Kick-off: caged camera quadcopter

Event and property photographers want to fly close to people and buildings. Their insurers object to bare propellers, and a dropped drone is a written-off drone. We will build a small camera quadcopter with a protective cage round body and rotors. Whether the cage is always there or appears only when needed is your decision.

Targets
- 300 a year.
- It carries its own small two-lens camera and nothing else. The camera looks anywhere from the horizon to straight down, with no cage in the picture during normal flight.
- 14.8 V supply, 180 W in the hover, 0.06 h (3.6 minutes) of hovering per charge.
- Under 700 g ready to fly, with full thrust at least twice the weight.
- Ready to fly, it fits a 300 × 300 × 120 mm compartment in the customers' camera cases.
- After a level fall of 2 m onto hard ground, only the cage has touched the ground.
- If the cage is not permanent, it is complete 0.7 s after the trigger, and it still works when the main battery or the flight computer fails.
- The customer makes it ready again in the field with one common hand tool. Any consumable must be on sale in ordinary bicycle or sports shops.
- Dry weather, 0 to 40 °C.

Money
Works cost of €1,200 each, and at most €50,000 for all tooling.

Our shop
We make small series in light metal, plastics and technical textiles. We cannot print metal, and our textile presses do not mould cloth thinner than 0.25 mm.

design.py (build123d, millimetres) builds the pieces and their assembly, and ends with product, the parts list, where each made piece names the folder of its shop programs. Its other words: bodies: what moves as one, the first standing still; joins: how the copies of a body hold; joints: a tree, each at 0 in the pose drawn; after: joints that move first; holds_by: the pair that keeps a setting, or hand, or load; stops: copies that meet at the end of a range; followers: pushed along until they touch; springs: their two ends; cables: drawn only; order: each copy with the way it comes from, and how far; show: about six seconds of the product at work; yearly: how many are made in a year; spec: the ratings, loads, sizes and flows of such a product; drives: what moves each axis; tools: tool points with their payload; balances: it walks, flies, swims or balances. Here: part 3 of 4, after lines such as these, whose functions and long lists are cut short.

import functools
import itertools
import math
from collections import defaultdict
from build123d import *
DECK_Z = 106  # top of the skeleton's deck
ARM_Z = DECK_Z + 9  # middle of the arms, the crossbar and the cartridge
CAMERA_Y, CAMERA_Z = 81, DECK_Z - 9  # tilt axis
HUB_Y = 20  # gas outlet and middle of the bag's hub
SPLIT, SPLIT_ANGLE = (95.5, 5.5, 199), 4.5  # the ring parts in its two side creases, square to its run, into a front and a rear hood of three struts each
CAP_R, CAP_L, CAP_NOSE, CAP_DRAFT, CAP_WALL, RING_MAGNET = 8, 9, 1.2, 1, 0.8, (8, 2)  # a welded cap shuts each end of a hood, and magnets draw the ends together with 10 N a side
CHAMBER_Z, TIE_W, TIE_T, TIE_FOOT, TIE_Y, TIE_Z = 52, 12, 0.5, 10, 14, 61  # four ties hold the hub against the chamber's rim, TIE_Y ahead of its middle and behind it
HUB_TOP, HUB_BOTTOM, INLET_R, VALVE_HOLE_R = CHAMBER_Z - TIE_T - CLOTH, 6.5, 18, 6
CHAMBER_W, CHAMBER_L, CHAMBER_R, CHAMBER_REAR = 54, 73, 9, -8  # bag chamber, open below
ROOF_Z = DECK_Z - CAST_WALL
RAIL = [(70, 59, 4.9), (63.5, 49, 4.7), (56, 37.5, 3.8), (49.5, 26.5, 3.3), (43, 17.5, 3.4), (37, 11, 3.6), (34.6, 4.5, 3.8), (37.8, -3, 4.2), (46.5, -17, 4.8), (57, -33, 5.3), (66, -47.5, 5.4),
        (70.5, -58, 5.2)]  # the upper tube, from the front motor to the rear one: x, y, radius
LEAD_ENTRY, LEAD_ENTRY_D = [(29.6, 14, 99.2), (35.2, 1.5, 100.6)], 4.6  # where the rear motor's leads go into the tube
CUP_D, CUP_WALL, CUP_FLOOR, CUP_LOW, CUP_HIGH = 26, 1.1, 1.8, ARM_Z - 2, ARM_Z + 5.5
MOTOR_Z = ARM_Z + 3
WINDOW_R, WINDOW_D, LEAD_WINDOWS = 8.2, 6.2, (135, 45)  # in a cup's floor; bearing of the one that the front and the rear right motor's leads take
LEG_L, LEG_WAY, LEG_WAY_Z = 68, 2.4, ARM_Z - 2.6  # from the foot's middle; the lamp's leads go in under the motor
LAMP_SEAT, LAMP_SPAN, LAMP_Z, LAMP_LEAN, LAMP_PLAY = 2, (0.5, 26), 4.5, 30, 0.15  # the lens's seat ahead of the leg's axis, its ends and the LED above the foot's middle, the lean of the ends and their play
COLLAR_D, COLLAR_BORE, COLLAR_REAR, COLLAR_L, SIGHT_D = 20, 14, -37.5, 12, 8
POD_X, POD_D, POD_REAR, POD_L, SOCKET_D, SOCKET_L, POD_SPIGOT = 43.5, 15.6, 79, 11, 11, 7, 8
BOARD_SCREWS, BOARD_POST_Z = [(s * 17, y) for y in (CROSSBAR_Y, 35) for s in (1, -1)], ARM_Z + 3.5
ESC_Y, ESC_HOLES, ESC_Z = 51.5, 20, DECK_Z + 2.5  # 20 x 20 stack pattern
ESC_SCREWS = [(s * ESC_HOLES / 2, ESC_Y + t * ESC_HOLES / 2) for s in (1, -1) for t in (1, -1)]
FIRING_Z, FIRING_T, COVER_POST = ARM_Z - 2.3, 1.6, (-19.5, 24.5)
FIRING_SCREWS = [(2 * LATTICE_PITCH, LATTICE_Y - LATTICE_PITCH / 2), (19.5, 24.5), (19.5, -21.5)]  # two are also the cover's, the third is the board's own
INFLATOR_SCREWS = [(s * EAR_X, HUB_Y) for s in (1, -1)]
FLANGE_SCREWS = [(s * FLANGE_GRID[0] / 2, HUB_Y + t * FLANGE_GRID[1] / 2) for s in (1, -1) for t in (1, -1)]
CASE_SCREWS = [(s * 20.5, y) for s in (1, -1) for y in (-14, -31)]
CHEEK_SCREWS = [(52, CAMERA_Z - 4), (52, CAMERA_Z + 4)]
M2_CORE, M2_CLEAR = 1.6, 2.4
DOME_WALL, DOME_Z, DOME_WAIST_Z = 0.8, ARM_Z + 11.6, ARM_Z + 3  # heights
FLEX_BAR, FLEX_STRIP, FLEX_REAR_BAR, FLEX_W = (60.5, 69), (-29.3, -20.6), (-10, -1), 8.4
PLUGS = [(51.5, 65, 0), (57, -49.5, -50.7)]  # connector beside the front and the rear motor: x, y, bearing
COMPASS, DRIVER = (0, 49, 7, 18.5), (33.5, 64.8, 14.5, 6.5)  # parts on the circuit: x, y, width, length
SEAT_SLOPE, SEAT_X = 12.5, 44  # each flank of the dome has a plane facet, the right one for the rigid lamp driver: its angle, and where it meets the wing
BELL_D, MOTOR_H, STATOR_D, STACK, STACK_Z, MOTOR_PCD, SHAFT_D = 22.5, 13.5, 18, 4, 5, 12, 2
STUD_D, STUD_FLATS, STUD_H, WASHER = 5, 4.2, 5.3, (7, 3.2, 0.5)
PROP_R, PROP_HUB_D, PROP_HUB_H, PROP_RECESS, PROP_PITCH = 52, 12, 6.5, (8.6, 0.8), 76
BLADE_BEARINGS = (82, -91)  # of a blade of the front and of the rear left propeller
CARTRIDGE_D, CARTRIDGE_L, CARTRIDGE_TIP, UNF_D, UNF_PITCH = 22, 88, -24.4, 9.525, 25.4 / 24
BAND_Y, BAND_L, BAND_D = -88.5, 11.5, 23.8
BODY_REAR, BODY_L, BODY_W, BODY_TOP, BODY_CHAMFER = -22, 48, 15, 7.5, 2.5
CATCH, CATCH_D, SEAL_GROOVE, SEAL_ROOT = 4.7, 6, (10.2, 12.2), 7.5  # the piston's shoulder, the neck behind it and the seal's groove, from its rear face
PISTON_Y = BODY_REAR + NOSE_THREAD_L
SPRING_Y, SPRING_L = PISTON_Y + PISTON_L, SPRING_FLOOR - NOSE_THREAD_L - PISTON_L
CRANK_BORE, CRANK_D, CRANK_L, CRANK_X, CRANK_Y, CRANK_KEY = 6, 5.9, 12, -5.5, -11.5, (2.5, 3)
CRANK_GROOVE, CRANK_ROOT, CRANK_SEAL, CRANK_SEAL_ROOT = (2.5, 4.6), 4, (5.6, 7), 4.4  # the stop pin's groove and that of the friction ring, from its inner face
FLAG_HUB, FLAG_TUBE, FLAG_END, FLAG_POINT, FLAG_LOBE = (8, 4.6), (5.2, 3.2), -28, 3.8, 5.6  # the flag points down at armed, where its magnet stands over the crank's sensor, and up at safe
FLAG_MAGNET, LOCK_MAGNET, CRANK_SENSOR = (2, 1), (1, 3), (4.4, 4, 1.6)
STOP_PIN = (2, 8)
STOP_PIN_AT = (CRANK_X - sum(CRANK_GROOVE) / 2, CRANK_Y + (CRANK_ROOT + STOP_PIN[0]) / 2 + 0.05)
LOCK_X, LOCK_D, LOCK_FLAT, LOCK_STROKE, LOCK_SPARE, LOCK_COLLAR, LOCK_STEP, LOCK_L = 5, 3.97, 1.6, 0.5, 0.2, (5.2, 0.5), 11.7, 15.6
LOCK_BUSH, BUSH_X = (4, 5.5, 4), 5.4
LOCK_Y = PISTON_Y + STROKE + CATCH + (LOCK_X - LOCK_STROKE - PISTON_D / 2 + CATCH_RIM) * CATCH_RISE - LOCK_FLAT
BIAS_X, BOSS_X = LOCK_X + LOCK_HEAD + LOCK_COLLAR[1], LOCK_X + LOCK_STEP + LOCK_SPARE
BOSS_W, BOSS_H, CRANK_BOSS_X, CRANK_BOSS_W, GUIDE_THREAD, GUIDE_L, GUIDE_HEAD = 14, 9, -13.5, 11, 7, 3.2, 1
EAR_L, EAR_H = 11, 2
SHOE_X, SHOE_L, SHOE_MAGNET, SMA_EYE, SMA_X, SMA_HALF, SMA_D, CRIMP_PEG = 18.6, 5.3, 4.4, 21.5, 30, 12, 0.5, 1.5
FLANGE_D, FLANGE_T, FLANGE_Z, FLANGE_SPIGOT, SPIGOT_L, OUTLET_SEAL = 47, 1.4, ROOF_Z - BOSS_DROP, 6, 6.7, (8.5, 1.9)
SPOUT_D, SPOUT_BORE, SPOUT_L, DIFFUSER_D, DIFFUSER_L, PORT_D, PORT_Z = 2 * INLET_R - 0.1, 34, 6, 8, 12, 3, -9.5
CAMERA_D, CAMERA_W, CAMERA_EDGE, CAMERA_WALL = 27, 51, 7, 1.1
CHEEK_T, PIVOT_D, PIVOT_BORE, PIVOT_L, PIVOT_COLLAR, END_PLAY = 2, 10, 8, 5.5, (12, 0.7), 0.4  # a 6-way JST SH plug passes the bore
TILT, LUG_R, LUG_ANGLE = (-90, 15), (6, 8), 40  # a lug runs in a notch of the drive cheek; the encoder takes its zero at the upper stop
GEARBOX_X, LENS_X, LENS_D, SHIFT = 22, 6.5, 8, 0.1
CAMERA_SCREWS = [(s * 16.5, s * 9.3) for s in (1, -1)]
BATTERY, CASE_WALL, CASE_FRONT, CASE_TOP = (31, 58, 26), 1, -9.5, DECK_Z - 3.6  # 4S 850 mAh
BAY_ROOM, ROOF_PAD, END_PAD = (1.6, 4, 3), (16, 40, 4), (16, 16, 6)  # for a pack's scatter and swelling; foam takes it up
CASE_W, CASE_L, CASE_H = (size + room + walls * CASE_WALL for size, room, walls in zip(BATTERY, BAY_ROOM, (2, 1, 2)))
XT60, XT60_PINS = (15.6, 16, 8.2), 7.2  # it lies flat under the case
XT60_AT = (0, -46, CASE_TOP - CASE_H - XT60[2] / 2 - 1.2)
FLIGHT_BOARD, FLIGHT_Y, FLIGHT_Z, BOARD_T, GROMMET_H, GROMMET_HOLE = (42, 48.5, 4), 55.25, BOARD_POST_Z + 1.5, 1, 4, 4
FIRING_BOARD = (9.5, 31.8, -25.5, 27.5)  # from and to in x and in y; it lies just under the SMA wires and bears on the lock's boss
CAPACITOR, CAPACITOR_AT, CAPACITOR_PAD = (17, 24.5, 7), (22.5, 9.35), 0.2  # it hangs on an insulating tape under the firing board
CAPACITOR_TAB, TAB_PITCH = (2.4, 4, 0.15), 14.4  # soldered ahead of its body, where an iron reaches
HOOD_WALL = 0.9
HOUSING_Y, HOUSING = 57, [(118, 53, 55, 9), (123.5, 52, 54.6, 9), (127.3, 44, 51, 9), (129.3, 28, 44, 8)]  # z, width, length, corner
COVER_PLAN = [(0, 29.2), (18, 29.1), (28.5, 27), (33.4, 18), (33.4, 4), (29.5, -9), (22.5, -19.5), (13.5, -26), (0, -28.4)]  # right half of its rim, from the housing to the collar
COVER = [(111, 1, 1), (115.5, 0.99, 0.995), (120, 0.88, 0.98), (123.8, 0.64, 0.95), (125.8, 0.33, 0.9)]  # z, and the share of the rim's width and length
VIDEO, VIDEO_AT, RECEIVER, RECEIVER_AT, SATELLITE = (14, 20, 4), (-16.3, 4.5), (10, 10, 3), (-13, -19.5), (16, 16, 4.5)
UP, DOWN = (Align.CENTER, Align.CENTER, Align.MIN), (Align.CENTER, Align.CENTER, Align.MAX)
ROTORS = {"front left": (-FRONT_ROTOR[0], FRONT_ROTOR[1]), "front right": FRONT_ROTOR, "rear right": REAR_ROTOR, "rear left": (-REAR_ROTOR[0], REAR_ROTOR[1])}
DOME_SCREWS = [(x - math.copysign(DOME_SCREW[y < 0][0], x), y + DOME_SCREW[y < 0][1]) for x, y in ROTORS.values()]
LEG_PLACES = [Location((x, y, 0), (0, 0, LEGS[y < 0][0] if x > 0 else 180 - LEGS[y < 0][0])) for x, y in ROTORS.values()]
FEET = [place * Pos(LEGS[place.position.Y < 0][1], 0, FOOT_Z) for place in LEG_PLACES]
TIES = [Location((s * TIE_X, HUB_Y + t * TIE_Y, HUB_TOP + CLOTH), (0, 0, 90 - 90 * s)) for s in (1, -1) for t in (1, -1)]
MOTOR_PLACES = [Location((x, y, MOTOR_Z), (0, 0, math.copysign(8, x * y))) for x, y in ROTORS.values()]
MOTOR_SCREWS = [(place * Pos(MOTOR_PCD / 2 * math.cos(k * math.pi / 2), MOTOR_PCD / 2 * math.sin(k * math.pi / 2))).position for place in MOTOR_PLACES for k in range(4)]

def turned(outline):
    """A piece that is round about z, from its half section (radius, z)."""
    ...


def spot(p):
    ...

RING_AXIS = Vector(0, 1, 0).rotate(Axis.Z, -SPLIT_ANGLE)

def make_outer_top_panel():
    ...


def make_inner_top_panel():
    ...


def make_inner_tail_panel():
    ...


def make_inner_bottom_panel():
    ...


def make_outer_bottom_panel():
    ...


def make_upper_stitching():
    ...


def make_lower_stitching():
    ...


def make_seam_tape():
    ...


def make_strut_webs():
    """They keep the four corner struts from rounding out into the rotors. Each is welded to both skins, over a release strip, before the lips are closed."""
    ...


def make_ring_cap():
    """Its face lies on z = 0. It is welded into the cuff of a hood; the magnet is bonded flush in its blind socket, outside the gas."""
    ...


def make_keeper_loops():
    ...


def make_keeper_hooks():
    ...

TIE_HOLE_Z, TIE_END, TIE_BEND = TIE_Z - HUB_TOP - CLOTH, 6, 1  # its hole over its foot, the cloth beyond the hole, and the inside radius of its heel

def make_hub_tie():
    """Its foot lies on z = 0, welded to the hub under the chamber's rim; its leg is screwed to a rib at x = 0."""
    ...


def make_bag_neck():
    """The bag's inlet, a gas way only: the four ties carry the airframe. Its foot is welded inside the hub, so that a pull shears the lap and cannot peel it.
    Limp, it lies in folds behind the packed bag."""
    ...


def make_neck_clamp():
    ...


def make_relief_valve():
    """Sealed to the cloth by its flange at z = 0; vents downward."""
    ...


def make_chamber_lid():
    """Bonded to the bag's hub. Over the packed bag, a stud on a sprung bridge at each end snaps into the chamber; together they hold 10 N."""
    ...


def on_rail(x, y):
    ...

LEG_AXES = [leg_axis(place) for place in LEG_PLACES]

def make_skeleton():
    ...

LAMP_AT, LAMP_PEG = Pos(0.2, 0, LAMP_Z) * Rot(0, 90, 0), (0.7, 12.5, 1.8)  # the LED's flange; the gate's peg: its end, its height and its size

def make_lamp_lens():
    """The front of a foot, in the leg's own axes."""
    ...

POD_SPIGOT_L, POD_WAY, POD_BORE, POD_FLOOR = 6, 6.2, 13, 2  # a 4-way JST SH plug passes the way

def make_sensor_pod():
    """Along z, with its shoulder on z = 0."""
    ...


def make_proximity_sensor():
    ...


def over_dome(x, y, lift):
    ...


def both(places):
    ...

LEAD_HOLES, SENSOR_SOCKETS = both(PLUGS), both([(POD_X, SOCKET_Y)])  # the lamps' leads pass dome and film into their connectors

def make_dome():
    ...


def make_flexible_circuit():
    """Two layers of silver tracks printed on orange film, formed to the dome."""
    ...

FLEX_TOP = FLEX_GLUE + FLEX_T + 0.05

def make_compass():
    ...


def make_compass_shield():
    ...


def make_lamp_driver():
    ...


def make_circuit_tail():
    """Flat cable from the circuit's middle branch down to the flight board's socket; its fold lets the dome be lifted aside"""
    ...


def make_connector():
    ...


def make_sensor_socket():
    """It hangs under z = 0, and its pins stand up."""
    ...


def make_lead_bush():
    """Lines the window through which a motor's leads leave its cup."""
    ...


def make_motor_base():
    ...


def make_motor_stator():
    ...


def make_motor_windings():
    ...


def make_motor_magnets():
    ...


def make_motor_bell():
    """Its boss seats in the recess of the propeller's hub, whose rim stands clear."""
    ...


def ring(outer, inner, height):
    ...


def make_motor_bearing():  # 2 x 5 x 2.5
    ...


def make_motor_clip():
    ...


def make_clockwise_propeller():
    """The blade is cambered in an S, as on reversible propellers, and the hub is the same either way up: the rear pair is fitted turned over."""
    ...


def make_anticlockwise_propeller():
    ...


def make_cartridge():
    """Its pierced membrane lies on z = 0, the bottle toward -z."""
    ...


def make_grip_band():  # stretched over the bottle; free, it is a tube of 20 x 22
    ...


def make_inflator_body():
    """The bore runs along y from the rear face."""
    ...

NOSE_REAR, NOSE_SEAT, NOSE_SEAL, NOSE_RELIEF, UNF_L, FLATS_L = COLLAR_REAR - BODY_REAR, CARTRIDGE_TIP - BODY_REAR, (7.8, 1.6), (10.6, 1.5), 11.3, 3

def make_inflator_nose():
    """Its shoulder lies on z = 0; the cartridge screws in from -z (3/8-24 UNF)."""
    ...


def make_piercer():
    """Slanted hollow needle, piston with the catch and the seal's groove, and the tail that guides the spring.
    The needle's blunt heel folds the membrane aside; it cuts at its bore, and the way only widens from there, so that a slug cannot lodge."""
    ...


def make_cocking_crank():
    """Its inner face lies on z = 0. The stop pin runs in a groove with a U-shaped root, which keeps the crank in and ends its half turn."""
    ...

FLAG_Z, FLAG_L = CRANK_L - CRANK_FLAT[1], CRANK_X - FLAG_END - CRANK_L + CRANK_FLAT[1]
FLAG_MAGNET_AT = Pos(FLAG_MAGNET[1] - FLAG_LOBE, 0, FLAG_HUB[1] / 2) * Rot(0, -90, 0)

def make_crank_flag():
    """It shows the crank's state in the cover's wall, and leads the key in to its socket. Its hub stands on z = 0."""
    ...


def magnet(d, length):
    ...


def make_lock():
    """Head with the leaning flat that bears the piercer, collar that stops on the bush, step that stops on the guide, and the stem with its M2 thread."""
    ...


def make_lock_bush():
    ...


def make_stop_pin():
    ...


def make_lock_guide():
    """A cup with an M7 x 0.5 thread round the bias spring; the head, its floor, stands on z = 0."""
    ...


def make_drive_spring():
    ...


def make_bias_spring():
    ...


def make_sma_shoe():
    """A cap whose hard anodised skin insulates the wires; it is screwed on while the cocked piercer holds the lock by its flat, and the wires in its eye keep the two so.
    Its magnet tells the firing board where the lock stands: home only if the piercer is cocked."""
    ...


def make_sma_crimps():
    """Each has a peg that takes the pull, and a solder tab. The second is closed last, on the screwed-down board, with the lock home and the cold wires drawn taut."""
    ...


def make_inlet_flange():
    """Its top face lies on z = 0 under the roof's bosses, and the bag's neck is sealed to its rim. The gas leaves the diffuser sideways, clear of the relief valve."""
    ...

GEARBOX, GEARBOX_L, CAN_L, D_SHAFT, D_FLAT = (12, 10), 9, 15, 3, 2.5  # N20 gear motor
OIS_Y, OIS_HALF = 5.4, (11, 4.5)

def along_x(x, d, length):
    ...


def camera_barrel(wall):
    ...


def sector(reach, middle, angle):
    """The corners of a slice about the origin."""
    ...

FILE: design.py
def camera_shell(side):
    """The front (side 1) or the rear half (-1) of the barrel, which tilts about x."""
    hub = CHAMBER_W / 2 - END_PLAY
    with BuildPart() as ribs:
        for x, length in ((GEARBOX_X - 2, 6), (GEARBOX_X - GEARBOX_L - 1.1, 1)):
            with Locations((x, 0, 0)):
                Box(length, GEARBOX[1] if length < 2 and side > 0 else CAMERA_D, CAMERA_D, align=(Align.MIN, Align.CENTER, Align.CENTER))
        with Locations(*[(x, 0, z) for x, z in CAMERA_SCREWS]):
            Cylinder(2.3 if side > 0 else 3.2, CAMERA_D, rotation=(90, 0, 0))
        with Locations((0, OIS_Y + 1, 6.7), (0, OIS_Y + 1, -6.7)):
            Box(18, 8, 1.4, align=(Align.CENTER, Align.MIN, Align.CENTER))
        add(camera_barrel(CAMERA_WALL / 2), mode=Mode.INTERSECT)
    with BuildPart() as shell:
        add(camera_barrel(0))
        add(camera_barrel(CAMERA_WALL), mode=Mode.SUBTRACT)
        add(ribs.part)
        add([along_x(PIVOT_COLLAR[1] - hub, PIVOT_D + 3.5, PIVOT_L - PIVOT_COLLAR[1]), along_x(GEARBOX_X + 1, 10.5, hub - GEARBOX_X - 1)])
        add([along_x(-hub - 1, PIVOT_D + 0.3, PIVOT_L + 2), along_x(0, 4.3, hub + 1)], mode=Mode.SUBTRACT)
        with Locations((GEARBOX_X, 0, 0)):
            Box(GEARBOX_L + 0.1, GEARBOX[1] + 0.1, GEARBOX[0] + 0.1, align=(Align.MAX, Align.CENTER, Align.CENTER), mode=Mode.SUBTRACT)
        with BuildSketch(Plane.YZ):
            Circle(GEARBOX[0] / 2 + 0.05)
            Rectangle(GEARBOX[1] + 0.1, CAMERA_D, mode=Mode.INTERSECT)
        extrude(amount=GEARBOX_X - 1, mode=Mode.SUBTRACT)
        split(bisect_by=Plane.XZ, keep=Keep.BOTTOM if side > 0 else Keep.TOP)
        if side > 0:
            with BuildSketch(Plane.XZ.offset(-OIS_Y - 2)):
                with Locations((LENS_X, 0), (-LENS_X, 0)):
                    Circle(LENS_D / 2 + 0.5)
            extrude(amount=-CAMERA_D, mode=Mode.SUBTRACT)
            with BuildSketch(Plane.YZ.offset(CAMERA_W / 2 - 1)):  # stop lug
                Circle(LUG_R[1])
                Circle(LUG_R[0], mode=Mode.SUBTRACT)
                Polygon(*sector(CAMERA_D, -sum(TILT) / 2, LUG_ANGLE), align=None, mode=Mode.INTERSECT)
            extrude(amount=(CHAMBER_W - CAMERA_W) / 2 + 1 + CHEEK_T)
        with Locations(Plane.XZ):
            with Locations(*CAMERA_SCREWS):
                if side > 0:
                    Cylinder(0.85, 5.5, align=DOWN, mode=Mode.SUBTRACT)
                else:
                    Cylinder(1.25, 3, align=UP, mode=Mode.SUBTRACT)
                    with Locations((0, 0, 2)):
                        Cylinder(2.3, CAMERA_D, align=UP, mode=Mode.SUBTRACT)
    return shell.part


def make_camera_front():
    return camera_shell(1)


def make_camera_back():
    return camera_shell(-1)


def make_tilt_motor():
    """N20 gear motor with encoder: the gearbox's front lies on z = 0."""
    (w, h), end = GEARBOX, -GEARBOX_L - CAN_L
    with BuildPart() as motor:
        Box(w, h, 1.5, align=DOWN)
        with Locations((0, 0, 1 - GEARBOX_L)):
            Box(w, h, 1, align=DOWN)
        with Locations((w / 2 - 1.1, 1.1 - h / 2, -0.5), (1.1 - w / 2, h / 2 - 1.1, -0.5)):
            Cylinder(1, GEARBOX_L - 1, align=DOWN)
        with Locations((-1.8, -1.8, 0.8 - GEARBOX_L)):
            Cylinder(2.9, 3.2, align=UP)
        Cylinder(2, 0.8, align=UP)
        Cylinder(D_SHAFT / 2 + 0.03, 4, mode=Mode.SUBTRACT)
        with BuildSketch(Plane.XY.offset(-GEARBOX_L)):
            Circle(w / 2)
            Rectangle(w + 1, h, mode=Mode.INTERSECT)
        extrude(amount=-CAN_L)
        with Locations((0, 0, end)):
            Cylinder(2.5, 2, align=DOWN)
        with Locations((0, 0, end - 2)):
            Box(w, h, 1, align=DOWN)
            Cylinder(0.5, 4, align=DOWN)
        with Locations((0, 0, end - 8)):
            Cylinder(3.8, 3, align=UP)
    return motor.part


def make_tilt_shaft():
    with BuildPart() as shaft:
        with Locations((0, 0, -4.5)):
            Cylinder(D_SHAFT / 2, 14.5, align=UP)
        with Locations((0, D_FLAT - D_SHAFT / 2, 1)):
            Box(D_SHAFT, D_SHAFT, 10, align=(Align.CENTER, Align.MIN, Align.MIN), mode=Mode.SUBTRACT)
        with BuildSketch(Plane.XY.offset(-4.5)):
            Circle(3.3)
            with PolarLocations(3.5, 22):
                Rectangle(0.9, 0.5)
        extrude(amount=2.8)
    return shaft.part


def make_stabiliser_base():
    """The optical axis is z. Two walls stop the stage along x, and four hooks keep it down."""
    with BuildPart() as base:
        Box(2 * OIS_HALF[0] + 1.6, 14.8, 1, align=UP)
        with Locations((OIS_HALF[0] + SHIFT + 0.35, 0, 1), (-OIS_HALF[0] - SHIFT - 0.35, 0, 1)):
            Box(0.7, 2 * OIS_HALF[1], 0.7, align=UP)
        with Locations((0, 0, 1)):
            with GridLocations(20, 2 * OIS_HALF[1] + 3, 2, 2):
                Box(1.4, 1.2, 1.1, align=UP)
            Box(2 * OIS_HALF[0], 2 * OIS_HALF[1] + 2.9, 0.68, align=UP, mode=Mode.SUBTRACT)
    return base.part


def make_stabiliser_stage():
    with BuildPart() as stage:
        with Locations((0, 0, 1.04)):
            Box(2 * OIS_HALF[0], 2 * OIS_HALF[1] + 2.8, 0.6, align=UP)
        with Locations((0, OIS_HALF[1] + SHIFT + 0.3, 1.6), (0, -OIS_HALF[1] - SHIFT - 0.3, 1.6)):
            Box(2 * OIS_HALF[0], 0.6, 1.62, align=UP)
        with Locations((0, 0, 3.22)):  # lips that keep the lens carrier down
            with GridLocations(14, 2 * OIS_HALF[1] + 0.5, 2, 2):
                Box(8, 0.9, 0.4, align=UP)
    return stage.part


LENS_FRONT = CAMERA_D / 2 - OIS_Y


def make_lens_carrier():
    with BuildPart() as carrier:
        with Locations((0, 0, 1.68)):
            Box(2 * OIS_HALF[0], 2 * OIS_HALF[1], 1.5, align=UP)
            with Locations((LENS_X, 0), (-LENS_X, 0)):
                Cylinder(LENS_D / 2, LENS_FRONT - 1.68, align=UP)
        with Locations((LENS_X, 0, LENS_FRONT), (-LENS_X, 0, LENS_FRONT)):
            Hole(3, 2)
    return carrier.part


def make_lens_glass():
    with BuildPart() as glass:
        with BuildSketch(Plane.XZ):
            with BuildLine():
                Polyline((0, 1.9), (0, 0), (2.97, 0), (2.97, 1.1))
                RadiusArc((2.97, 1.1), (0, 1.9), -5.9)
            make_face()
        revolve(axis=Axis.Z)
    return glass.part


CHEEK_EYE, CHEEK_FOOT = 7.5, 3.5  # radii round the tilt axis and round the screws
CHEEK_HOLES = [(y - CAMERA_Y, z - CAMERA_Z) for y, z in CHEEK_SCREWS]


def cheek(drive):
    """Flat, with the tilt axis at its origin: a D hole keys the gear motor's shaft, a round one takes the pivot."""
    with BuildPart() as plate:
        with BuildSketch():
            Circle(CHEEK_EYE)
            if drive:  # the notch for the camera's lug
                Polygon(*sector(CAMERA_D, 0, TILT[1] - TILT[0] + LUG_ANGLE), align=None, mode=Mode.SUBTRACT)
                Circle(LUG_R[0] - 0.3)
            with Locations((CHEEK_HOLES[0][0], 0)):
                SlotCenterToCenter(2 * CHEEK_HOLES[1][1], 2 * CHEEK_FOOT, rotation=90)
            Polygon((0, CHEEK_EYE), *[(CHEEK_HOLES[0][0], s * (CHEEK_HOLES[1][1] + CHEEK_FOOT)) for s in (1, -1)], (0, -CHEEK_EYE), align=None)
            with Locations(*CHEEK_HOLES):
                Circle(M2_CLEAR / 2, mode=Mode.SUBTRACT)
        extrude(amount=CHEEK_T)
        with BuildSketch():
            Circle((D_SHAFT if drive else PIVOT_D) / 2 + 0.08)
            if drive:
                with Locations((D_FLAT - D_SHAFT / 2 + 0.08, 0)):
                    Rectangle(2, 4, align=(Align.MIN, Align.CENTER), mode=Mode.SUBTRACT)
        extrude(amount=CHEEK_T, mode=Mode.SUBTRACT)
    return plate.part


def make_drive_cheek():
    return cheek(True)


def make_pivot_cheek():
    return cheek(False)


PIVOT_STUB = CHEEK_T + 0.5


def make_camera_pivot():
    """Journal, and bush for the camera's two leads; its collar stands on z = 0, shut in between cheek and camera."""
    r, (collar, thick) = PIVOT_D / 2, PIVOT_COLLAR
    return turned([(PIVOT_BORE / 2, -PIVOT_STUB), (r, -PIVOT_STUB), (r, 0), (collar / 2, 0), (collar / 2, thick), (r, thick), (r, PIVOT_L - 0.4), (r - 0.4, PIVOT_L), (PIVOT_BORE / 2, PIVOT_L)])


# ======== Battery, boards and covers ========
CASE_LOW, CASE_REAR, LUG_H = CASE_TOP - CASE_H, CASE_FRONT - CASE_L, 4.5
TONGUE_L, TONGUE_T, BARB = 24, 1.6, 1.8


def make_battery_case():
    """Ribbed on top; the battery slides in from the rear, over a sprung catch in the floor."""
    ahead = (Align.CENTER, Align.MAX, Align.MIN)
    with BuildPart() as case:
        with Locations((0, CASE_FRONT, CASE_LOW)):
            Box(CASE_W, CASE_L, CASE_H, align=ahead)
        fillet(case.edges().filter_by(Axis.Y), 1.5)
        with BuildSketch(Plane.XY.offset(CASE_TOP)):
            with Locations((0, CASE_REAR + 18)):
                Rectangle(CASE_W - 3.2, 36)
                Rectangle(CASE_W - 5.2, 34, mode=Mode.SUBTRACT)
            with Locations((0, CASE_REAR + 9.5), (0, CASE_REAR + 26.5)):
                for s in (1, -1):
                    Rectangle(33.5, 1, rotation=s * 30)
        extrude(amount=1.2)
        for x, y in CASE_SCREWS:
            with BuildSketch(Plane.XY.offset(ROOF_Z - LUG_H)):
                with Locations((x - math.copysign(1.5, x), y)):
                    SlotOverall(8.4, 5.4)
            extrude(amount=LUG_H)
        with Locations((XT60_AT[0], XT60_AT[1] + XT60[1] / 2, XT60_AT[2])):  # sleeve of the battery socket
            Box(XT60[0] + 2.2, 10, XT60[2] + 2.4)
            Box(XT60[0] + 0.2, 10, XT60[2] + 0.2, mode=Mode.SUBTRACT)
        with Locations((0, CASE_FRONT - CASE_WALL, CASE_LOW + CASE_WALL)):
            Box(CASE_W - 2 * CASE_WALL, CASE_L, CASE_H - 2 * CASE_WALL, align=ahead, mode=Mode.SUBTRACT)
        with Locations(*[(x, y, ROOF_Z) for x, y in CASE_SCREWS]):
            Hole(M2_CLEAR / 2, LUG_H)
        # Windows, and the catch
        with BuildSketch(Plane.YZ):
            with Locations((0, CASE_LOW + 13.5)):
                with Locations((CASE_FRONT - 17, 0), (CASE_REAR + 17, 0)):
                    RectangleRounded(24, 19, 4)
        extrude(amount=CASE_W, both=True, mode=Mode.SUBTRACT)
        with BuildSketch(Plane.XY.offset(CASE_LOW)):
            with Locations((5.5, CASE_REAR), (-5.5, CASE_REAR)):
                SlotOverall(2 * TONGUE_L, 1, rotation=90)
        extrude(amount=CASE_WALL, mode=Mode.SUBTRACT)
        with BuildSketch(Plane.YZ):
            with Locations((CASE_REAR, CASE_LOW)):
                Polygon((0, 0), (0, CASE_WALL + BARB), (-1.2, CASE_WALL + BARB), (-6, CASE_WALL - 0.3), (-6, CASE_WALL - TONGUE_T), (TONGUE_L + 1, CASE_WALL - TONGUE_T), (TONGUE_L + 3, 0), align=None)
        extrude(amount=5, both=True)
    return case.part


def block(size, edge=0.0):
    with BuildPart() as part:
        Box(*size, align=UP)
        if edge:
            fillet(part.edges(), edge)
    return part.part


def make_battery():
    with BuildPart() as pack:
        Box(*BATTERY, align=UP)
        fillet(pack.edges().filter_by(Axis.Y), 2.5)
    return pack.part


def make_battery_socket():  # XT60
    with BuildPart() as socket:
        Box(*XT60, align=(Align.CENTER, Align.MIN, Align.CENTER))
        Box(XT60[0] - 1.6, 8, XT60[2] - 1.6, align=(Align.CENTER, Align.MIN, Align.CENTER), mode=Mode.SUBTRACT)
    return socket.part


def make_battery_plug():  # XT60
    with BuildPart() as plug:
        Box(XT60[0], 8, XT60[2], align=(Align.CENTER, Align.MAX, Align.CENTER))
        Box(XT60[0] - 1.56, 8, XT60[2] - 1.56, align=(Align.CENTER, Align.MIN, Align.CENTER))
    return plug.part


ESC_BOARD, BRAKE_SOCKET = (29, 27, 1.2), (3.5, -11.2)


def make_speed_controller():
    with BuildPart() as esc:
        with BuildSketch():
            RectangleRounded(*ESC_BOARD[:2], 2)
            with GridLocations(ESC_HOLES, ESC_HOLES, 2, 2):
                Circle(1.1, mode=Mode.SUBTRACT)
        extrude(amount=ESC_BOARD[2])
        with Locations((0, 0, ESC_BOARD[2])):
            with GridLocations(3.9, 3.7, 6, 4):
                Box(3.3, 3.1, 0.9, align=UP)
            with Locations((0, 10.5)):
                Box(10, 4.2, 2.9, align=UP)
            with Locations(BRAKE_SOCKET):
                Box(8, 4.2, 2.9, align=UP)
    return esc.part


def module(size):
    """A small bought board under its shield."""
    with BuildPart() as part:
        Box(*size[:2], 1, align=UP)
        Box(size[0] - 2, size[1] - 3, size[2], align=UP)
    return part.part


def make_flight_board():
    with BuildPart() as board:
        with BuildSketch():
            RectangleRounded(*FLIGHT_BOARD)
            with Locations(*[(x, y - FLIGHT_Y) for x, y in BOARD_SCREWS]):
                Circle(GROMMET_HOLE / 2, mode=Mode.SUBTRACT)
        extrude(amount=BOARD_T)
    return board.part


FIRING_AT = ((FIRING_BOARD[0] + FIRING_BOARD[1]) / 2, (FIRING_BOARD[2] + FIRING_BOARD[3]) / 2)
FIRING_SIZE = (FIRING_BOARD[1] - FIRING_BOARD[0], FIRING_BOARD[3] - FIRING_BOARD[2])
LOCK_NOTCHES = [(BOSS_X, BOSS_W + 0.8), (SHOE_X, 10), (SHOE_X + SHOE_L + 0.7, 5)]  # for the lock's boss, its guide and its shoe: x of the end, and width


def make_firing_board():
    with BuildPart() as board:
        with BuildSketch() as plan:
            Rectangle(*FIRING_SIZE)
            corners = plan.vertices().sort_by_distance((FIRING_SIZE[0], -FIRING_SIZE[1], 0))
            for corner, r in zip(corners, (2.5, 1, 1, 1)):
                fillet(plan.vertices().sort_by_distance(corner)[0], r)
            for places, d in ((FIRING_SCREWS, M2_CLEAR), ([(SMA_X, LOCK_Y + s * SMA_HALF) for s in (1, -1)], CRIMP_PEG + 0.1)):
                with Locations(*[(x - FIRING_AT[0], y - FIRING_AT[1]) for x, y in places]):
                    Circle(d / 2, mode=Mode.SUBTRACT)
            with Locations((-FIRING_AT[0], LOCK_Y - FIRING_AT[1])):
                for end, width in LOCK_NOTCHES:
                    RectangleRounded(2 * end, width, 1, mode=Mode.SUBTRACT)
        extrude(amount=FIRING_T)
    return board.part


def make_firing_capacitor():
    """It hangs under z = 0; its tabs are bent up to the board."""
    with BuildPart() as cell:
        with Locations((0, 0, -CAPACITOR_PAD)):
            Box(*CAPACITOR, align=DOWN)
        fillet(cell.edges(), 0.8)
        with Locations((0, CAPACITOR[1] / 2)):
            with GridLocations(TAB_PITCH, 1, 2, 1):
                Box(*CAPACITOR_TAB, align=(Align.CENTER, Align.MIN, Align.MAX))
                Box(CAPACITOR_TAB[0], 2 * CAPACITOR_TAB[2], 2, align=DOWN)
    return cell.part


SLEEVE = (3, 2.1, GROMMET_H)  # in each grommet, for the screw to clamp on


def make_grommet():
    low, high, neck = (GROMMET_H - BOARD_T) / 2, (GROMMET_H + BOARD_T) / 2, GROMMET_HOLE / 2
    return turned([(SLEEVE[0] / 2, 0), (2.6, 0), (2.6, low), (neck, low), (neck, high), (2.6, high), (2.6, GROMMET_H), (SLEEVE[0] / 2, GROMMET_H)])


def housing_body(wall):
    """A smooth hood through its levels; with wall, the room inside it."""
    with BuildPart() as hood:
        for k, (z, width, length, corner) in enumerate(HOUSING):
            below, above = HOUSING[max(k - 1, 0)], HOUSING[min(k + 1, len(HOUSING) - 1)]
            lean = math.pi / 2 if k == len(HOUSING) - 1 else math.atan2((below[1] - above[1]) / 2, above[0] - below[0])
            with BuildSketch(Plane.XY.offset(z - wall * (math.sin(lean) if k else 1))):
                RectangleRounded(width - 2 * wall * max(math.cos(lean), 0.6), length - 2 * wall, corner - wall)
        loft()
    return hood.part


def cover_body(wall):
    """A dome on a plan that narrows toward the collar; with wall, the room inside it."""
    width, length = (max(p[k] for p in COVER_PLAN) for k in (0, 1))
    with BuildPart() as dome:
        for k, (z, across, along) in enumerate(COVER):
            below, above = COVER[max(k - 1, 0)], COVER[min(k + 1, len(COVER) - 1)]
            lean = math.pi / 2 if k == len(COVER) - 1 else math.atan2((below[1] - above[1]) * width, above[0] - below[0])
            across, along = across - 1.1 * wall * max(math.cos(lean), 0.6) / width, along - 1.1 * wall / length
            with BuildSketch(Plane.XY.offset(z - wall * (math.sin(lean) if k else 1))):
                with BuildLine():
                    Spline(*[(s * x * across, y * along) for s, half in ((-1, COVER_PLAN[:-1]), (1, COVER_PLAN[:0:-1])) for x, y in half], periodic=True)
                make_face()
        loft()
    return dome.part


def hood(body, pillars, foot):
    """That body hollowed, with sunk screw pillars that stand on z = foot."""
    with BuildPart() as posts:
        with Locations(*[(x, y, foot) for x, y in pillars]):
            Cylinder(PILLAR_R, 20, align=UP)
        add(body(HOOD_WALL / 2), mode=Mode.INTERSECT)
    with BuildPart() as part:
        add(body(0))
        add(body(HOOD_WALL), mode=Mode.SUBTRACT)
        add(posts.part)
        with Locations(*[(x, y, foot) for x, y in pillars]):
            Cylinder(M2_CLEAR / 2, 20, align=UP, mode=Mode.SUBTRACT)
            with Locations((0, 0, PILLAR_FLOOR)):
                Cylinder(2.2, 20, align=UP, mode=Mode.SUBTRACT)
    return part.part


PILLAR_R, PILLAR_FLOOR, STATUS_LED, ARM_SWITCH_Y = 3.1, 1.5, (0, 77.5), 13
COVER_WAYS, COVER_RELIEF = 7.2, 16.2  # height of the ways, and x at which the relief begins
VENT_D, VENT_AT, COVER_SCREWS = 3.5, (18.5, 51), FIRING_SCREWS[:2] + [COVER_POST]


def make_board_housing():
    with BuildPart() as housing:
        add(hood(housing_body, [(x, y - HOUSING_Y) for x, y in BOARD_SCREWS], BOARD_POST_Z + GROMMET_H))
        with Locations((0, STATUS_LED[1] - HOUSING_Y, HOUSING[-1][0])):
            Hole(2, 5)
        with Locations(*[(x, y - HOUSING_Y, HOUSING[-1][0]) for x, y in both([VENT_AT])]):
            Hole(VENT_D / 2, 5)
        with Locations((0, -HOUSING[0][2] / 2, HOUSING[0][0])):  # way for the circuit's tail
            Box(FLEX_W + 2, 8, 12, align=UP, mode=Mode.SUBTRACT)
    return housing.part


def make_inflator_cover():
    front, rim = COVER_PLAN[0][1], COVER[0][0]
    with BuildPart() as cover:
        add(hood(cover_body, COVER_SCREWS, FIRING_Z + FIRING_T))
        with BuildSketch(Plane.XZ.offset(-COLLAR_REAR - COLLAR_L - 1.2)):
            with Locations((0, ARM_Z)):
                Circle(COLLAR_D / 2 + 0.4)
                Rectangle(COLLAR_D + 0.8, 10, align=(Align.CENTER, Align.MAX))
        extrude(amount=6, mode=Mode.SUBTRACT)
        # Ways for the leads and the circuit's tail, the window of the crank's flag, and the relief over the firing board and its arming switch
        with BuildSketch(Plane.XY.offset(rim)):
            with Locations((0, front)):
                Rectangle(2 * front, 6)
            with Locations((-front, front)):
                Rectangle(11, 13)
            with Locations((COVER_RELIEF, 0)):
                Rectangle(front, 3 * front, align=(Align.MIN, Align.CENTER))
            with Locations(*COVER_SCREWS):
                Circle(PILLAR_R + 0.1, mode=Mode.SUBTRACT)
        extrude(amount=COVER_WAYS, mode=Mode.SUBTRACT)
        with Locations((0, front, rim)):
            Box(FLEX_W + 2, 14, 20, align=UP, mode=Mode.SUBTRACT)
        with BuildSketch(Plane.YZ.offset(FLAG_END - 5)):
            with Locations((CRANK_Y, rim)):
                SlotCenterToCenter(2 * (ARM_Z - rim), 2 * FLAG_POINT + 1, rotation=90)
        extrude(amount=11, mode=Mode.SUBTRACT)
        with Locations((FIRING_BOARD[0] - 0.4, 0, rim)):
            Box(front, 3 * front, FIRING_Z + FIRING_T - rim, align=(Align.MIN, Align.CENTER, Align.MIN), mode=Mode.SUBTRACT)
    return cover.part


# ======== Standard parts ========
def pan_screw(length, d=2, head=4, high=1.6):
    with BuildPart() as screw:
        Cylinder(head / 2, high, align=UP)
        fillet(screw.edges().sort_by(Axis.Z)[-1], high / 2)
        with Locations((0, 0, high)):
            Box(head / 2, 0.5, high, mode=Mode.SUBTRACT)
            Box(0.5, head / 2, high, mode=Mode.SUBTRACT)
        Cylinder(d / 2, length, align=DOWN)
        chamfer(screw.edges().sort_by(Axis.Z)[0], 0.24)
    return screw.part


def make_tapping_screw():
    with BuildPart() as screw:
        add(pan_screw(4.74, 2.2, 4.2, 1.83))
        with Locations((0, 0, -6.5)):
            Cone(0.2, 1.1, 2, align=UP)
    return screw.part


def make_propeller_screw():
    with BuildPart() as screw:
        with BuildSketch(Plane.XZ):
            with BuildLine():
                Polyline((1.3, 1.65), (0, 1.65), (0, -6), (1.2, -6), (1.5, -5.7), (1.5, 0), (2.85, 0), (2.85, 0.35))
                RadiusArc((2.85, 0.35), (1.3, 1.65), -3.3)
            make_face()
        revolve(axis=Axis.Z)
        with BuildSketch(Plane.XY.offset(0.6)):
            RegularPolygon(1, 6, major_radius=False)
        extrude(amount=2, mode=Mode.SUBTRACT)
    return screw.part


def o_ring(bore, cord):
    with BuildPart() as seal:
        Torus((bore + cord) / 2, cord / 2)
    return seal.part


def make_led():
    with BuildPart() as led:
        Cylinder(1.5, 5.2, align=UP)
        fillet(led.edges().sort_by(Axis.Z)[-1], 1.4)
        Cylinder(1.9, 1, align=UP)
        Box(3, 0.5, 4, align=DOWN)
    return led.part


def make_ring_magnet():
    with BuildPart() as disc:
        Cylinder(RING_MAGNET[0] / 2, RING_MAGNET[1], align=UP)
        chamfer(disc.edges().filter_by(GeomType.CIRCLE), 0.15)
    return disc.part


def make_foot():
    return turned([(0, 0), (0, -2), (3.35, -2), (4, 0)])


# ======== Assembly ========
ALONG_X, ALONG_Y, FLIP = Rot(0, 90, 0), Rot(-90, 0, 0), Rot(180, 0, 0)
ABOVE, BELOW, RIGHT, LEFT, AHEAD, BEHIND = (0, 0, 1), (0, 0, -1), (1, 0, 0), (-1, 0, 0), (0, 1, 0), (0, -1, 0)
CAMERA = Pos(0, CAMERA_Y, CAMERA_Z)
OPTICS = CAMERA * Pos(0, OIS_Y, 0) * ALONG_Y
HUBS = [Location((x, y, MOTOR_Z), (0, 0, BLADE_BEARINGS[y < 0] if x < 0 else 180 - BLADE_BEARINGS[y < 0])) for x, y in ROTORS.values()]
UPRIGHT, TURNED_OVER, WASHER_Z = Pos(0, 0, MOTOR_H), Pos(0, 0, MOTOR_H + PROP_HUB_H) * FLIP, MOTOR_H + PROP_HUB_H - PROP_RECESS[1]
WALL_X, CHEEK_X = CHAMBER_W / 2, CHAMBER_W / 2 + CHEEK_T
PLUG_PLACES = [Location(over_dome(s * x, y, FLEX_TOP), (0, 0, a if s > 0 else 180 - a)) for x, y, a in PLUGS for s in (1, -1)]
LEAD_BUSHES = [Pos(s * p.X, p.Y, p.Z) for place, a in zip(MOTOR_PLACES[1:], LEAD_WINDOWS) for p in [(place * Rot(0, 0, a) * Pos(WINDOW_R, 0, -CUP_FLOOR)).position] for s in (1, -1)]
CRANK = Pos(CRANK_X, CRANK_Y, ARM_Z) * Rot(0, -90, 0)
FLAG = CRANK * Pos(0, 0, FLAG_Z)
CRANK_SENSOR_AT = ((FLAG * FLAG_MAGNET_AT).position.X, CRANK_Y)
BATTERY_Y, SATELLITE_Z = CASE_REAR + BATTERY[1] / 2, HOUSING[-1][0] - HOOD_WALL
RING_CAPS = [Location(Plane((s * SPLIT[0], *SPLIT[1:]), z_dir=(s * t * RING_AXIS.X, t * RING_AXIS.Y, 0))) for s in (1, -1) for t in (1, -1)]  # front and rear on the right, then on the left
TIE_SCREWS, TIE_WASHER = [place * Pos(TIE_T, 0, TIE_HOLE_Z) * ALONG_X for place in TIES], (5, 2.2, 0.3)


def on_bore(y):
    return Pos(0, y, ARM_Z) * ALONG_Y


def on_lock(x):
    return Pos(x, LOCK_Y, ARM_Z) * ALONG_X


def on_walls(x, places):
    """Screws that point inward from both sides."""
    return [Pos(s * x, y, z) * Rot(0, s * 90, 0) for s in (1, -1) for y, z in places]


if __name__ == "__main__":
    m2x4, m2x5, m2x6, m2x8, m2x10 = (pan_screw(length) for length in (4, 5, 6, 8, 10))
    base, stator, windings, bearing = make_motor_base(), make_motor_stator(), make_motor_windings(), make_motor_bearing()
    bell, magnets, clip, propeller_screw, tapping_screw = make_motor_bell(), make_motor_magnets(), make_motor_clip(), make_propeller_screw(), make_tapping_screw()
    lens, led, foot, pod, sensor, connector = make_lamp_lens(), make_led(), make_foot(), make_sensor_pod(), make_proximity_sensor(), make_connector()
    clockwise, anticlockwise, washer = make_clockwise_propeller(), make_anticlockwise_propeller(), ring(*WASHER)
    grommet, glass, bush, sleeve, sensor_socket = make_grommet(), make_lens_glass(), make_lead_bush(), ring(*SLEEVE), make_sensor_socket()
    cap, ring_magnet, tie, tie_washer = make_ring_cap(), make_ring_magnet(), make_hub_tie(), ring(*TIE_WASHER)
    assembly = Compound(children=[
        make_skeleton(),  # Skeleton-1
        *[place * base for place in MOTOR_PLACES],  # Motor base
        *[place * stator for place in MOTOR_PLACES],  # Motor stator
        *[place * windings for place in MOTOR_PLACES],  # Motor windings
        *[place * Pos(0, 0, z) * bearing for place in MOTOR_PLACES for z in (0.5, 7.5)],  # Motor bearing
        *[place * bell for place in HUBS],  # Motor bell
        *[place * magnets for place in HUBS],  # Motor magnets
        *[place * Pos(0, 0, -0.05) * clip for place in HUBS],  # Motor clip
        *[Pos(p.X, p.Y, MOTOR_Z - CUP_FLOOR) * FLIP * m2x4 for p in MOTOR_SCREWS],  # Motor screw
        *[place * bush for place in LEAD_BUSHES],  # Lead bush
        *[HUBS[k] * way_up * clockwise for k, way_up in ((0, UPRIGHT), (2, TURNED_OVER))],  # Clockwise propeller
        *[HUBS[k] * way_up * anticlockwise for k, way_up in ((1, UPRIGHT), (3, TURNED_OVER))],  # Anticlockwise propeller
        *[place * Pos(0, 0, WASHER_Z) * washer for place in HUBS],  # Propeller washer
        *[place * Pos(0, 0, WASHER_Z + WASHER[2]) * propeller_screw for place in HUBS],  # Propeller screw
        *[axis * lens for axis in LEG_AXES],  # Lamp lens
        *[axis * LAMP_AT * led for axis in LEG_AXES],  # Lamp
        *[place * foot for place in FEET],  # Foot
        *[Pos(s * POD_X, POD_REAR, ARM_Z) * ALONG_Y * pod for s in (1, -1)],  # Sensor pod
        *[Pos(s * POD_X, POD_REAR + POD_FLOOR, ARM_Z) * ALONG_Y * sensor for s in (1, -1)],  # Proximity sensor
        Pos(0, BODY_REAR, ARM_Z) * make_inflator_body(),  # Inflator body-1
        on_bore(BODY_REAR) * make_inflator_nose(),  # Inflator nose-1
        on_bore(PISTON_Y) * make_piercer(),  # Piercer-1
        on_bore(PISTON_Y + sum(SEAL_GROOVE) / 2) * o_ring(7, 1.5),  # Piston seal-1
        on_bore(SPRING_Y) * make_drive_spring(),  # Drive spring-1
        on_bore(CARTRIDGE_TIP + NOSE_SEAL[1] / 2) * o_ring(3, 2),  # Cartridge seal-1
        CRANK * make_cocking_crank(),  # Cocking crank-1
        CRANK * Pos(0, 0, sum(CRANK_SEAL) / 2) * o_ring(4, 1),  # Friction ring-1
        FLAG * make_crank_flag(),  # Crank flag-1

        FLAG * FLAG_MAGNET_AT * magnet(*FLAG_MAGNET),  # Flag magnet-1
        Pos(*CRANK_SENSOR_AT, DECK_Z) * block(CRANK_SENSOR),  # Crank sensor-1
        Pos(*STOP_PIN_AT, ARM_Z - STOP_PIN[1] / 2) * make_stop_pin(),  # Stop pin-1
        on_lock(BUSH_X) * make_lock_bush(),  # Lock bush-1
        on_lock(LOCK_X) * make_lock(),  # Lock-1
        on_lock(BIAS_X) * make_bias_spring(),  # Bias spring-1
        on_lock(BOSS_X) * make_lock_guide(),  # Lock guide-1
        on_lock(SHOE_X) * make_sma_shoe(),  # SMA shoe-1
        Pos(SHOE_X + SHOE_MAGNET, LOCK_Y, ARM_Z - LOCK_MAGNET[1] / 2) * magnet(*LOCK_MAGNET),  # Lock magnet-1
        Pos(SMA_X, LOCK_Y, FIRING_Z + FIRING_T) * make_sma_crimps(),  # SMA crimps-1
        Pos(0, HUB_Y, DECK_Z + OUTLET_SEAL[1] / 2) * o_ring(6, 1.5),  # Outlet seal-1
        *[Pos(x, y, DECK_Z + EAR_H) * m2x5 for x, y in INFLATOR_SCREWS],  # Inflator screw
        Pos(0, HUB_Y, FLANGE_Z) * make_inlet_flange(),  # Inlet flange-1
        *[Pos(x, y, FLANGE_Z - FLANGE_T) * FLIP * m2x4 for x, y in FLANGE_SCREWS],  # Flange screw
        on_bore(CARTRIDGE_TIP) * make_cartridge(),  # Gas cartridge-1
        on_bore(BAND_Y - BAND_L) * make_grip_band(),  # Grip band-1
        CAMERA * make_camera_front(),  # Camera front-1
        CAMERA * make_camera_back(),  # Camera back-1
        *[CAMERA * Pos(x, -2, z) * Rot(90, 0, 0) * tapping_screw for x, z in CAMERA_SCREWS],  # Camera screw
        CAMERA * Pos(GEARBOX_X, 0, 0) * ALONG_X * make_tilt_motor(),  # Tilt motor-1
        CAMERA * Pos(GEARBOX_X, 0, 0) * ALONG_X * make_tilt_shaft(),  # Tilt shaft-1
        OPTICS * make_stabiliser_base(),  # Stabiliser base-1
        OPTICS * make_stabiliser_stage(),  # Stabiliser stage-1
        OPTICS * make_lens_carrier(),  # Lens carrier-1
        *[OPTICS * Pos(s * LENS_X, 0, LENS_FRONT - 2) * glass for s in (1, -1)],  # Lens glass
        CAMERA * Pos(WALL_X, 0, 0) * Location(Plane.YZ) * make_drive_cheek(),  # Drive cheek-1
        CAMERA * Pos(-CHEEK_X, 0, 0) * Location(Plane.YZ) * make_pivot_cheek(),  # Pivot cheek-1
        CAMERA * Pos(-WALL_X, 0, 0) * ALONG_X * make_camera_pivot(),  # Camera pivot-1
        *[place * m2x5 for place in on_walls(CHEEK_X, CHEEK_SCREWS)],  # Cheek screw
        make_battery_case(),  # Battery case-1
        *[Pos(x, y, ROOF_Z - LUG_H) * FLIP * m2x8 for x, y in CASE_SCREWS],  # Case screw
        Pos(0, BATTERY_Y, CASE_LOW + CASE_WALL) * make_battery(),  # Battery-1
        Pos(0, BATTERY_Y, CASE_TOP - CASE_WALL) * FLIP * block(ROOF_PAD),  # Roof pad-1
        Pos(0, CASE_FRONT - CASE_WALL, CASE_LOW + CASE_WALL + BATTERY[2] / 2) * Rot(90, 0, 0) * block(END_PAD),  # End pad-1
        Pos(XT60_AT) * make_battery_socket(),  # Battery socket-1
        Pos(XT60_AT) * make_battery_plug(),  # Battery plug-1
        Pos(0, ESC_Y, ESC_Z - 1.5) * block((14, 14, 1.5)),  # Thermal pad-1
        Pos(0, ESC_Y, ESC_Z) * make_speed_controller(),  # Speed controller-1
        *[Pos(x, y, ESC_Z + ESC_BOARD[2]) * m2x4 for x, y in ESC_SCREWS],  # Controller screw
        Pos(*VIDEO_AT, DECK_Z) * module(VIDEO),  # Video transmitter-1
        Pos(*RECEIVER_AT, DECK_Z) * module(RECEIVER),  # Radio receiver-1
        Pos(*FIRING_AT, FIRING_Z) * make_firing_board(),  # Firing board-1
        Pos(*CAPACITOR_AT, FIRING_Z - CAPACITOR_PAD) * block((CAPACITOR[0], CAPACITOR[1] - 1, CAPACITOR_PAD)),  # Capacitor tape-1
        Pos(*CAPACITOR_AT, FIRING_Z) * make_firing_capacitor(),  # Firing capacitor-1
        Pos(*FIRING_SCREWS[2], FIRING_Z + FIRING_T) * m2x5,  # Board screw-1
        make_inflator_cover(),  # Inflator cover-1
        *[Pos(x, y, FIRING_Z + FIRING_T + PILLAR_FLOOR) * m2x6 for x, y in COVER_SCREWS],  # Cover screw
        Pos(0, FLIGHT_Y, FLIGHT_Z) * make_flight_board(),  # Flight board-1
        *[Pos(x, y, BOARD_POST_Z) * grommet for x, y in BOARD_SCREWS],  # Grommet
        *[Pos(x, y, BOARD_POST_Z) * sleeve for x, y in BOARD_SCREWS],  # Grommet sleeve
        Pos(0, HOUSING_Y, 0) * make_board_housing(),  # Board housing-1
        Pos(0, HOUSING_Y, SATELLITE_Z) * FLIP * module(SATELLITE),  # Satellite receiver-1
        *[Pos(x, y, BOARD_POST_Z + GROMMET_H + PILLAR_FLOOR) * m2x10 for x, y in BOARD_SCREWS],  # Housing screw
        make_dome(),  # Dome-1
        make_flexible_circuit(),  # Flexible circuit-1
        make_circuit_tail(),  # Circuit tail-1
        make_compass(),  # Compass-1
        make_compass_shield(),  # Compass shield-1
        Pos(over_dome(*DRIVER[:2], FLEX_TOP)) * Rot(0, SEAT_SLOPE, 0) * make_lamp_driver(),  # Lamp driver-1
        *[place * connector for place in PLUG_PLACES],  # Connector
        *[Pos(x, y, DOME_Z - DOME_WALL) * sensor_socket for x, y in SENSOR_SOCKETS],  # Sensor socket
        *[Pos(x, y, DOME_Z) * m2x4 for x, y in DOME_SCREWS],  # Dome screw
        make_outer_top_panel(),  # Outer top panel-1
        make_inner_top_panel(),  # Inner top panel-1
        make_inner_tail_panel(),  # Inner tail panel-1
        make_inner_bottom_panel(),  # Inner bottom panel-1
        make_outer_bottom_panel(),  # Outer bottom panel-1
        make_upper_stitching(),  # Upper stitching-1
        make_lower_stitching(),  # Lower stitching-1
        make_seam_tape(),  # Seam tape-1
        make_strut_webs(),  # Strut webs-1
        *[place * cap for place in RING_CAPS],  # Ring cap
        *[place * ring_magnet for place in RING_CAPS],  # Ring magnet
        make_keeper_loops(),  # Keeper loops-1
        make_keeper_hooks(),  # Keeper hooks-1
        *[place * tie for place in TIES],  # Hub tie
        *[place * tie_washer for place in TIE_SCREWS],  # Tie washer
        *[place * Pos(0, 0, TIE_WASHER[2]) * m2x4 for place in TIE_SCREWS],  # Tie screw
        Pos(0, HUB_Y, HUB_TOP) * make_bag_neck(),  # Bag neck-1
        Pos(0, HUB_Y, FLANGE_Z - FLANGE_T - SPOUT_L + 0.5) * make_neck_clamp(),  # Neck clamp-1
        Pos(0, HUB_Y, HUB_BOTTOM) * make_relief_valve(),  # Relief valve-1
        Pos(0, HUB_Y, 0) * make_chamber_lid(),  # Chamber lid-1
    ])


# Plugs, the sleeving where leads run through the rails, and the silicone that tacks the leads to the frame, are left out
def loom(d, finishes, corners, across=(0, 1, 0), body=lambda p: "frame"):
    """Wires side by side along straight runs, each corner rounded as widely as its runs allow; across: how they lie at the start."""
    p = [Vector(c) for c in corners]
    runs = [b - a for a, b in zip(p, p[1:])]
    room = [run.length * (0.98 if k in (0, len(runs) - 1) else 0.49) for k, run in enumerate(runs)]
    runs = [run.normalized() for run in runs]
    rows = [(Vector(across) - runs[0] * runs[0].dot(Vector(across))).normalized()]
    for a, b in zip(runs, runs[1:]):
        rows.append(rows[-1] - (a + b) * (rows[-1].dot(b) / (1 + a.dot(b))))
    way = [(p[0], 0), *((p[k + 1] + runs[k + n] * (2 * n - 1) * min(room[k:k + 2]), k + n) for k in range(len(runs) - 1) for n in (0, 1)), (p[-1], -1)]
    way = way[:1] + [stop for stop, ahead in zip(way[1:], way[2:]) if min((stop[0] - ahead[0]).length, (stop[0] - p[0]).length) > 0.5] + way[-1:]
    return [{"d": d, "finish": finish, "through": [[body(at), list(spot(at + rows[k] * (d + 0.05) * (n - (len(finishes) - 1) / 2))), list(spot(runs[k]))] for at, k in way]}
            for n, finish in enumerate(finishes)]


def side(s, corners):
    return [(s * x, y, z) for x, y, z in corners]


def cores(count):
    return [RED, BLACK] + ["grey rubber"] * (count - 2)


def up_to_windings(motor, bearing):
    """From under the cup up through a cooling window."""
    return [tuple((MOTOR_PLACES[motor] * Rot(0, 0, bearing) * Pos(r, 0, z - MOTOR_Z)).position) for r, z in ((7.8, CUP_LOW - 0.8), (7.8, MOTOR_Z + STACK_Z - 1))]


def down_to_lamp(leg):
    """Under the cup, into the leg and down inside it."""
    return [*(tuple((LEG_PLACES[leg] * Pos(r, 0, z)).position) for r, z in ((4, CUP_LOW - 3.4), (7, LEG_WAY_Z), (CUP_D / 2 + 1.2, LEG_WAY_Z))),
            *(tuple((LEG_AXES[leg] * Pos(x, 0, z)).position) for x, z in ((0, LEG_L - 14), (0, 30), (-4, 13), (-3.6, LAMP_Z + 0.25)))]


def from_socket(name, count, *corners, body=lambda p: "frame"):
    """Out of a side socket of the flight board and down."""
    s, y = SOCKETS[name]
    x = s * (FLIGHT_BOARD[0] / 2 - 0.7)
    return loom(SIGNAL_D, cores(count), [(x, y, SOCKET_Z), (x + s * 3.3, y, SOCKET_Z), (x + s * 3.3, y, SOCKET_Z - 5.2), *corners], body=body)


def tracks(*plan):
    points = []
    for a, b in zip(plan, plan[1:]):
        steps = math.ceil(math.dist(a, b) / 5)
        points += [(a[0] + (b[0] - a[0]) * k / steps, a[1] + (b[1] - a[1]) * k / steps) for k in range(steps)]
    pair = loom(0.3, ["silver"] * 2, [(x, y, 0) for x, y in points + [plan[-1]]], across=(plan[0][1] - plan[1][1], plan[1][0] - plan[0][0], 0))
    for stop in (stop for track in pair for stop in track["through"]):
        at, ahead = (over_dome(stop[1][0] + step * stop[2][0], stop[1][1] + step * stop[2][1], FLEX_TOP + 0.24) for step in (0, 0.2))
        stop[1:] = list(spot(at)), list(spot((ahead - at).normalized()))
    return pair


def in_camera(p):
    return "camera" if p.X > PIVOT_L - WALL_X and p.Y > CAMERA_Y - 8 else "frame"


RED, BLACK = "red rubber", "black rubber"
POWER_D, PHASE_D, SIGNAL_D = 2.1, 1.2, 0.55  # 16, 24 and 32 AWG, in PTFE
SOCKET_Z, PAD_Z = FLIGHT_Z + BOARD_T + 1.4, ESC_Z + ESC_BOARD[2] + 0.6
SOCKETS = {"tilt": (-1, 66.5), "camera": (-1, 57.6), "video": (-1, 49.7), "radio": (-1, 41.8), "controller": (1, 63.5), "firing": (1, 50)}  # side and y on the flight board
SATELLITE_SOCKET, FIRING_SOCKET_X = (-8.5, FLIGHT_Y + FLIGHT_BOARD[1] / 2 - 0.7), 26.7  # their mouths look forward, over the boards' edges
BRAKE_LANDS, CRANK_SOCKET = (13, 25.6), (13.4, 0.3)  # on the firing board
POWER_RUN = [(-25.6, -23, 92), (-25.6, -23, 107.3), (-25.6, 31, 107.3), (-3, 31, 108.7)]
POLES = ((BLACK, -XT60_PINS / 2), (RED, XT60_PINS / 2))
LOOMS = [
    # Battery to its plug, and the socket to the speed controller
    *[loom(POWER_D, [finish], [(x, CASE_REAR, CASE_LOW + 12), (x, CASE_REAR - 12, CASE_LOW + 12), (x, CASE_REAR - 12, XT60_AT[2]), (x, XT60_AT[1] - 8, XT60_AT[2])], RIGHT) for finish, x in POLES],
    *[loom(POWER_D, [finish], [(x, XT60_AT[1] + XT60[1], XT60_AT[2]), (x, POWER_RUN[0][1] + shift[1], XT60_AT[2]), (POWER_RUN[0][0] + shift[0], POWER_RUN[0][1] + shift[1], XT60_AT[2]),
                               *[Vector(c) + shift for c in POWER_RUN], (POWER_RUN[-1][0] + shift[0], ESC_Y - ESC_BOARD[1] / 2 + 1, PAD_Z + 0.6)], RIGHT)
      for (finish, x), shift in zip(POLES, ((-2.4, -2.4, 2.2), (0, 0, 0)))],
    # Speed controller to the motors: under the front braces, and through the rails' tubes to the rear
    *[loom(PHASE_D, [BLACK] * 3, side(s, corners)) for s in (1, -1) for corners in (
        [(13.5, 55, PAD_Z), (37.5, 55, PAD_Z), (50, 55, PAD_Z), (59.5, 61, 111), (62.5, 66, 111.4), *up_to_windings(1, LEAD_WINDOWS[0])],
        [(13.5, 46, PAD_Z), (24, 46, PAD_Z), (30, 42, 108.5), (30, 32, LEAD_ENTRY[0][2]), *LEAD_ENTRY, *(tuple(on_rail(x, y)) for x, y, _ in RAIL[7:11]), (69.5, -54.5, 112.5), *up_to_windings(2, LEAD_WINDOWS[1])])],
    # Flight board to the speed controller, the firing board, the radios and the camera
    from_socket("controller", 8, (23.6, 63.5, 111.8), (16, 68.6, 111.1), (0, 70, 111.1), (0, ESC_Y + 12.6, 111.1)),
    from_socket("firing", 4, (FIRING_SOCKET_X, 43, 115), (FIRING_SOCKET_X, FIRING_BOARD[3] - 0.7, FIRING_Z + FIRING_T + 1.4)),
    from_socket("video", 4, (-24.2, 45, 114), (-24.2, 21.5, 114), (-19, 18, DECK_Z + 1.4), (-19, VIDEO_AT[1] + VIDEO[1] / 2 - 1.5, DECK_Z + 2.4)),
    from_socket("radio", 4, (-27, 36, 115.8), (-27, 4, 114.2), (-21.5, -2, 112.6), (-21.5, -9, 110.4), (-21.5, RECEIVER_AT[1], 110.4), (RECEIVER_AT[0] - RECEIVER[0] / 2 + 1, RECEIVER_AT[1], DECK_Z + 2)),
    # Firing board straight to the speed controller's second socket, and to the crank's sensor
    loom(SIGNAL_D, cores(6), [(*BRAKE_LANDS, FIRING_Z + FIRING_T + 0.35), (BRAKE_LANDS[0], 30.5, FIRING_Z + FIRING_T + 0.35), (BRAKE_SOCKET[0], 34.5, PAD_Z + 0.8),
                              (BRAKE_SOCKET[0], ESC_Y + BRAKE_SOCKET[1] - 2.1, PAD_Z + 0.8)], RIGHT),
    loom(SIGNAL_D, cores(3), [(*CRANK_SOCKET, FIRING_Z + FIRING_T + 4.2), (*CRANK_SOCKET, 123.3), (-5.5, CRANK_SOCKET[1], 123.3), (-8.4, CRANK_SOCKET[1], 120.6), (-8.4, CRANK_SOCKET[1], 112),
                              (-8.2, -6, 107.4), (-10, CRANK_Y, DECK_Z + 0.9), (CRANK_SENSOR_AT[0] + CRANK_SENSOR[0] / 2, CRANK_Y, DECK_Z + 0.9)]),
    # The satellite receiver's lead lies in a loop of 45, so that it is plugged in with the housing held aside
    loom(SIGNAL_D, cores(4), [(*SATELLITE_SOCKET, SOCKET_Z), (SATELLITE_SOCKET[0], 82.2, SOCKET_Z), (SATELLITE_SOCKET[0], 82.2, SOCKET_Z + 3.5), (SATELLITE_SOCKET[0], 70, SATELLITE_Z - 2.5),
                              *[(x, y, SATELLITE_Z - 2.5) for x, y in ((-11.5, 63), (-11.5, 42), (-2, 42), (-2, HOUSING_Y - SATELLITE[1] / 2 + 1.5))]], RIGHT),
    from_socket("tilt", 6, (-22.8, 61.6, 112.6), (-24, 62.5, 108.5), (-35, 68, 107), (-35, 80.7, CAMERA_Z), (-17, 80.7, CAMERA_Z), (-12, 77.5, CAMERA_Z + 4.5), (-5, 77.5, CAMERA_Z + 4.5), body=in_camera),
    from_socket("camera", 4, (-26.5, 59, 112), (-37.6, 64, 105), (-37.6, 81.6, CAMERA_Z), (-18, 81.6, CAMERA_Z), (-15.5, 86.9, CAMERA_Z), (-11.8, 86.9, CAMERA_Z), body=in_camera),
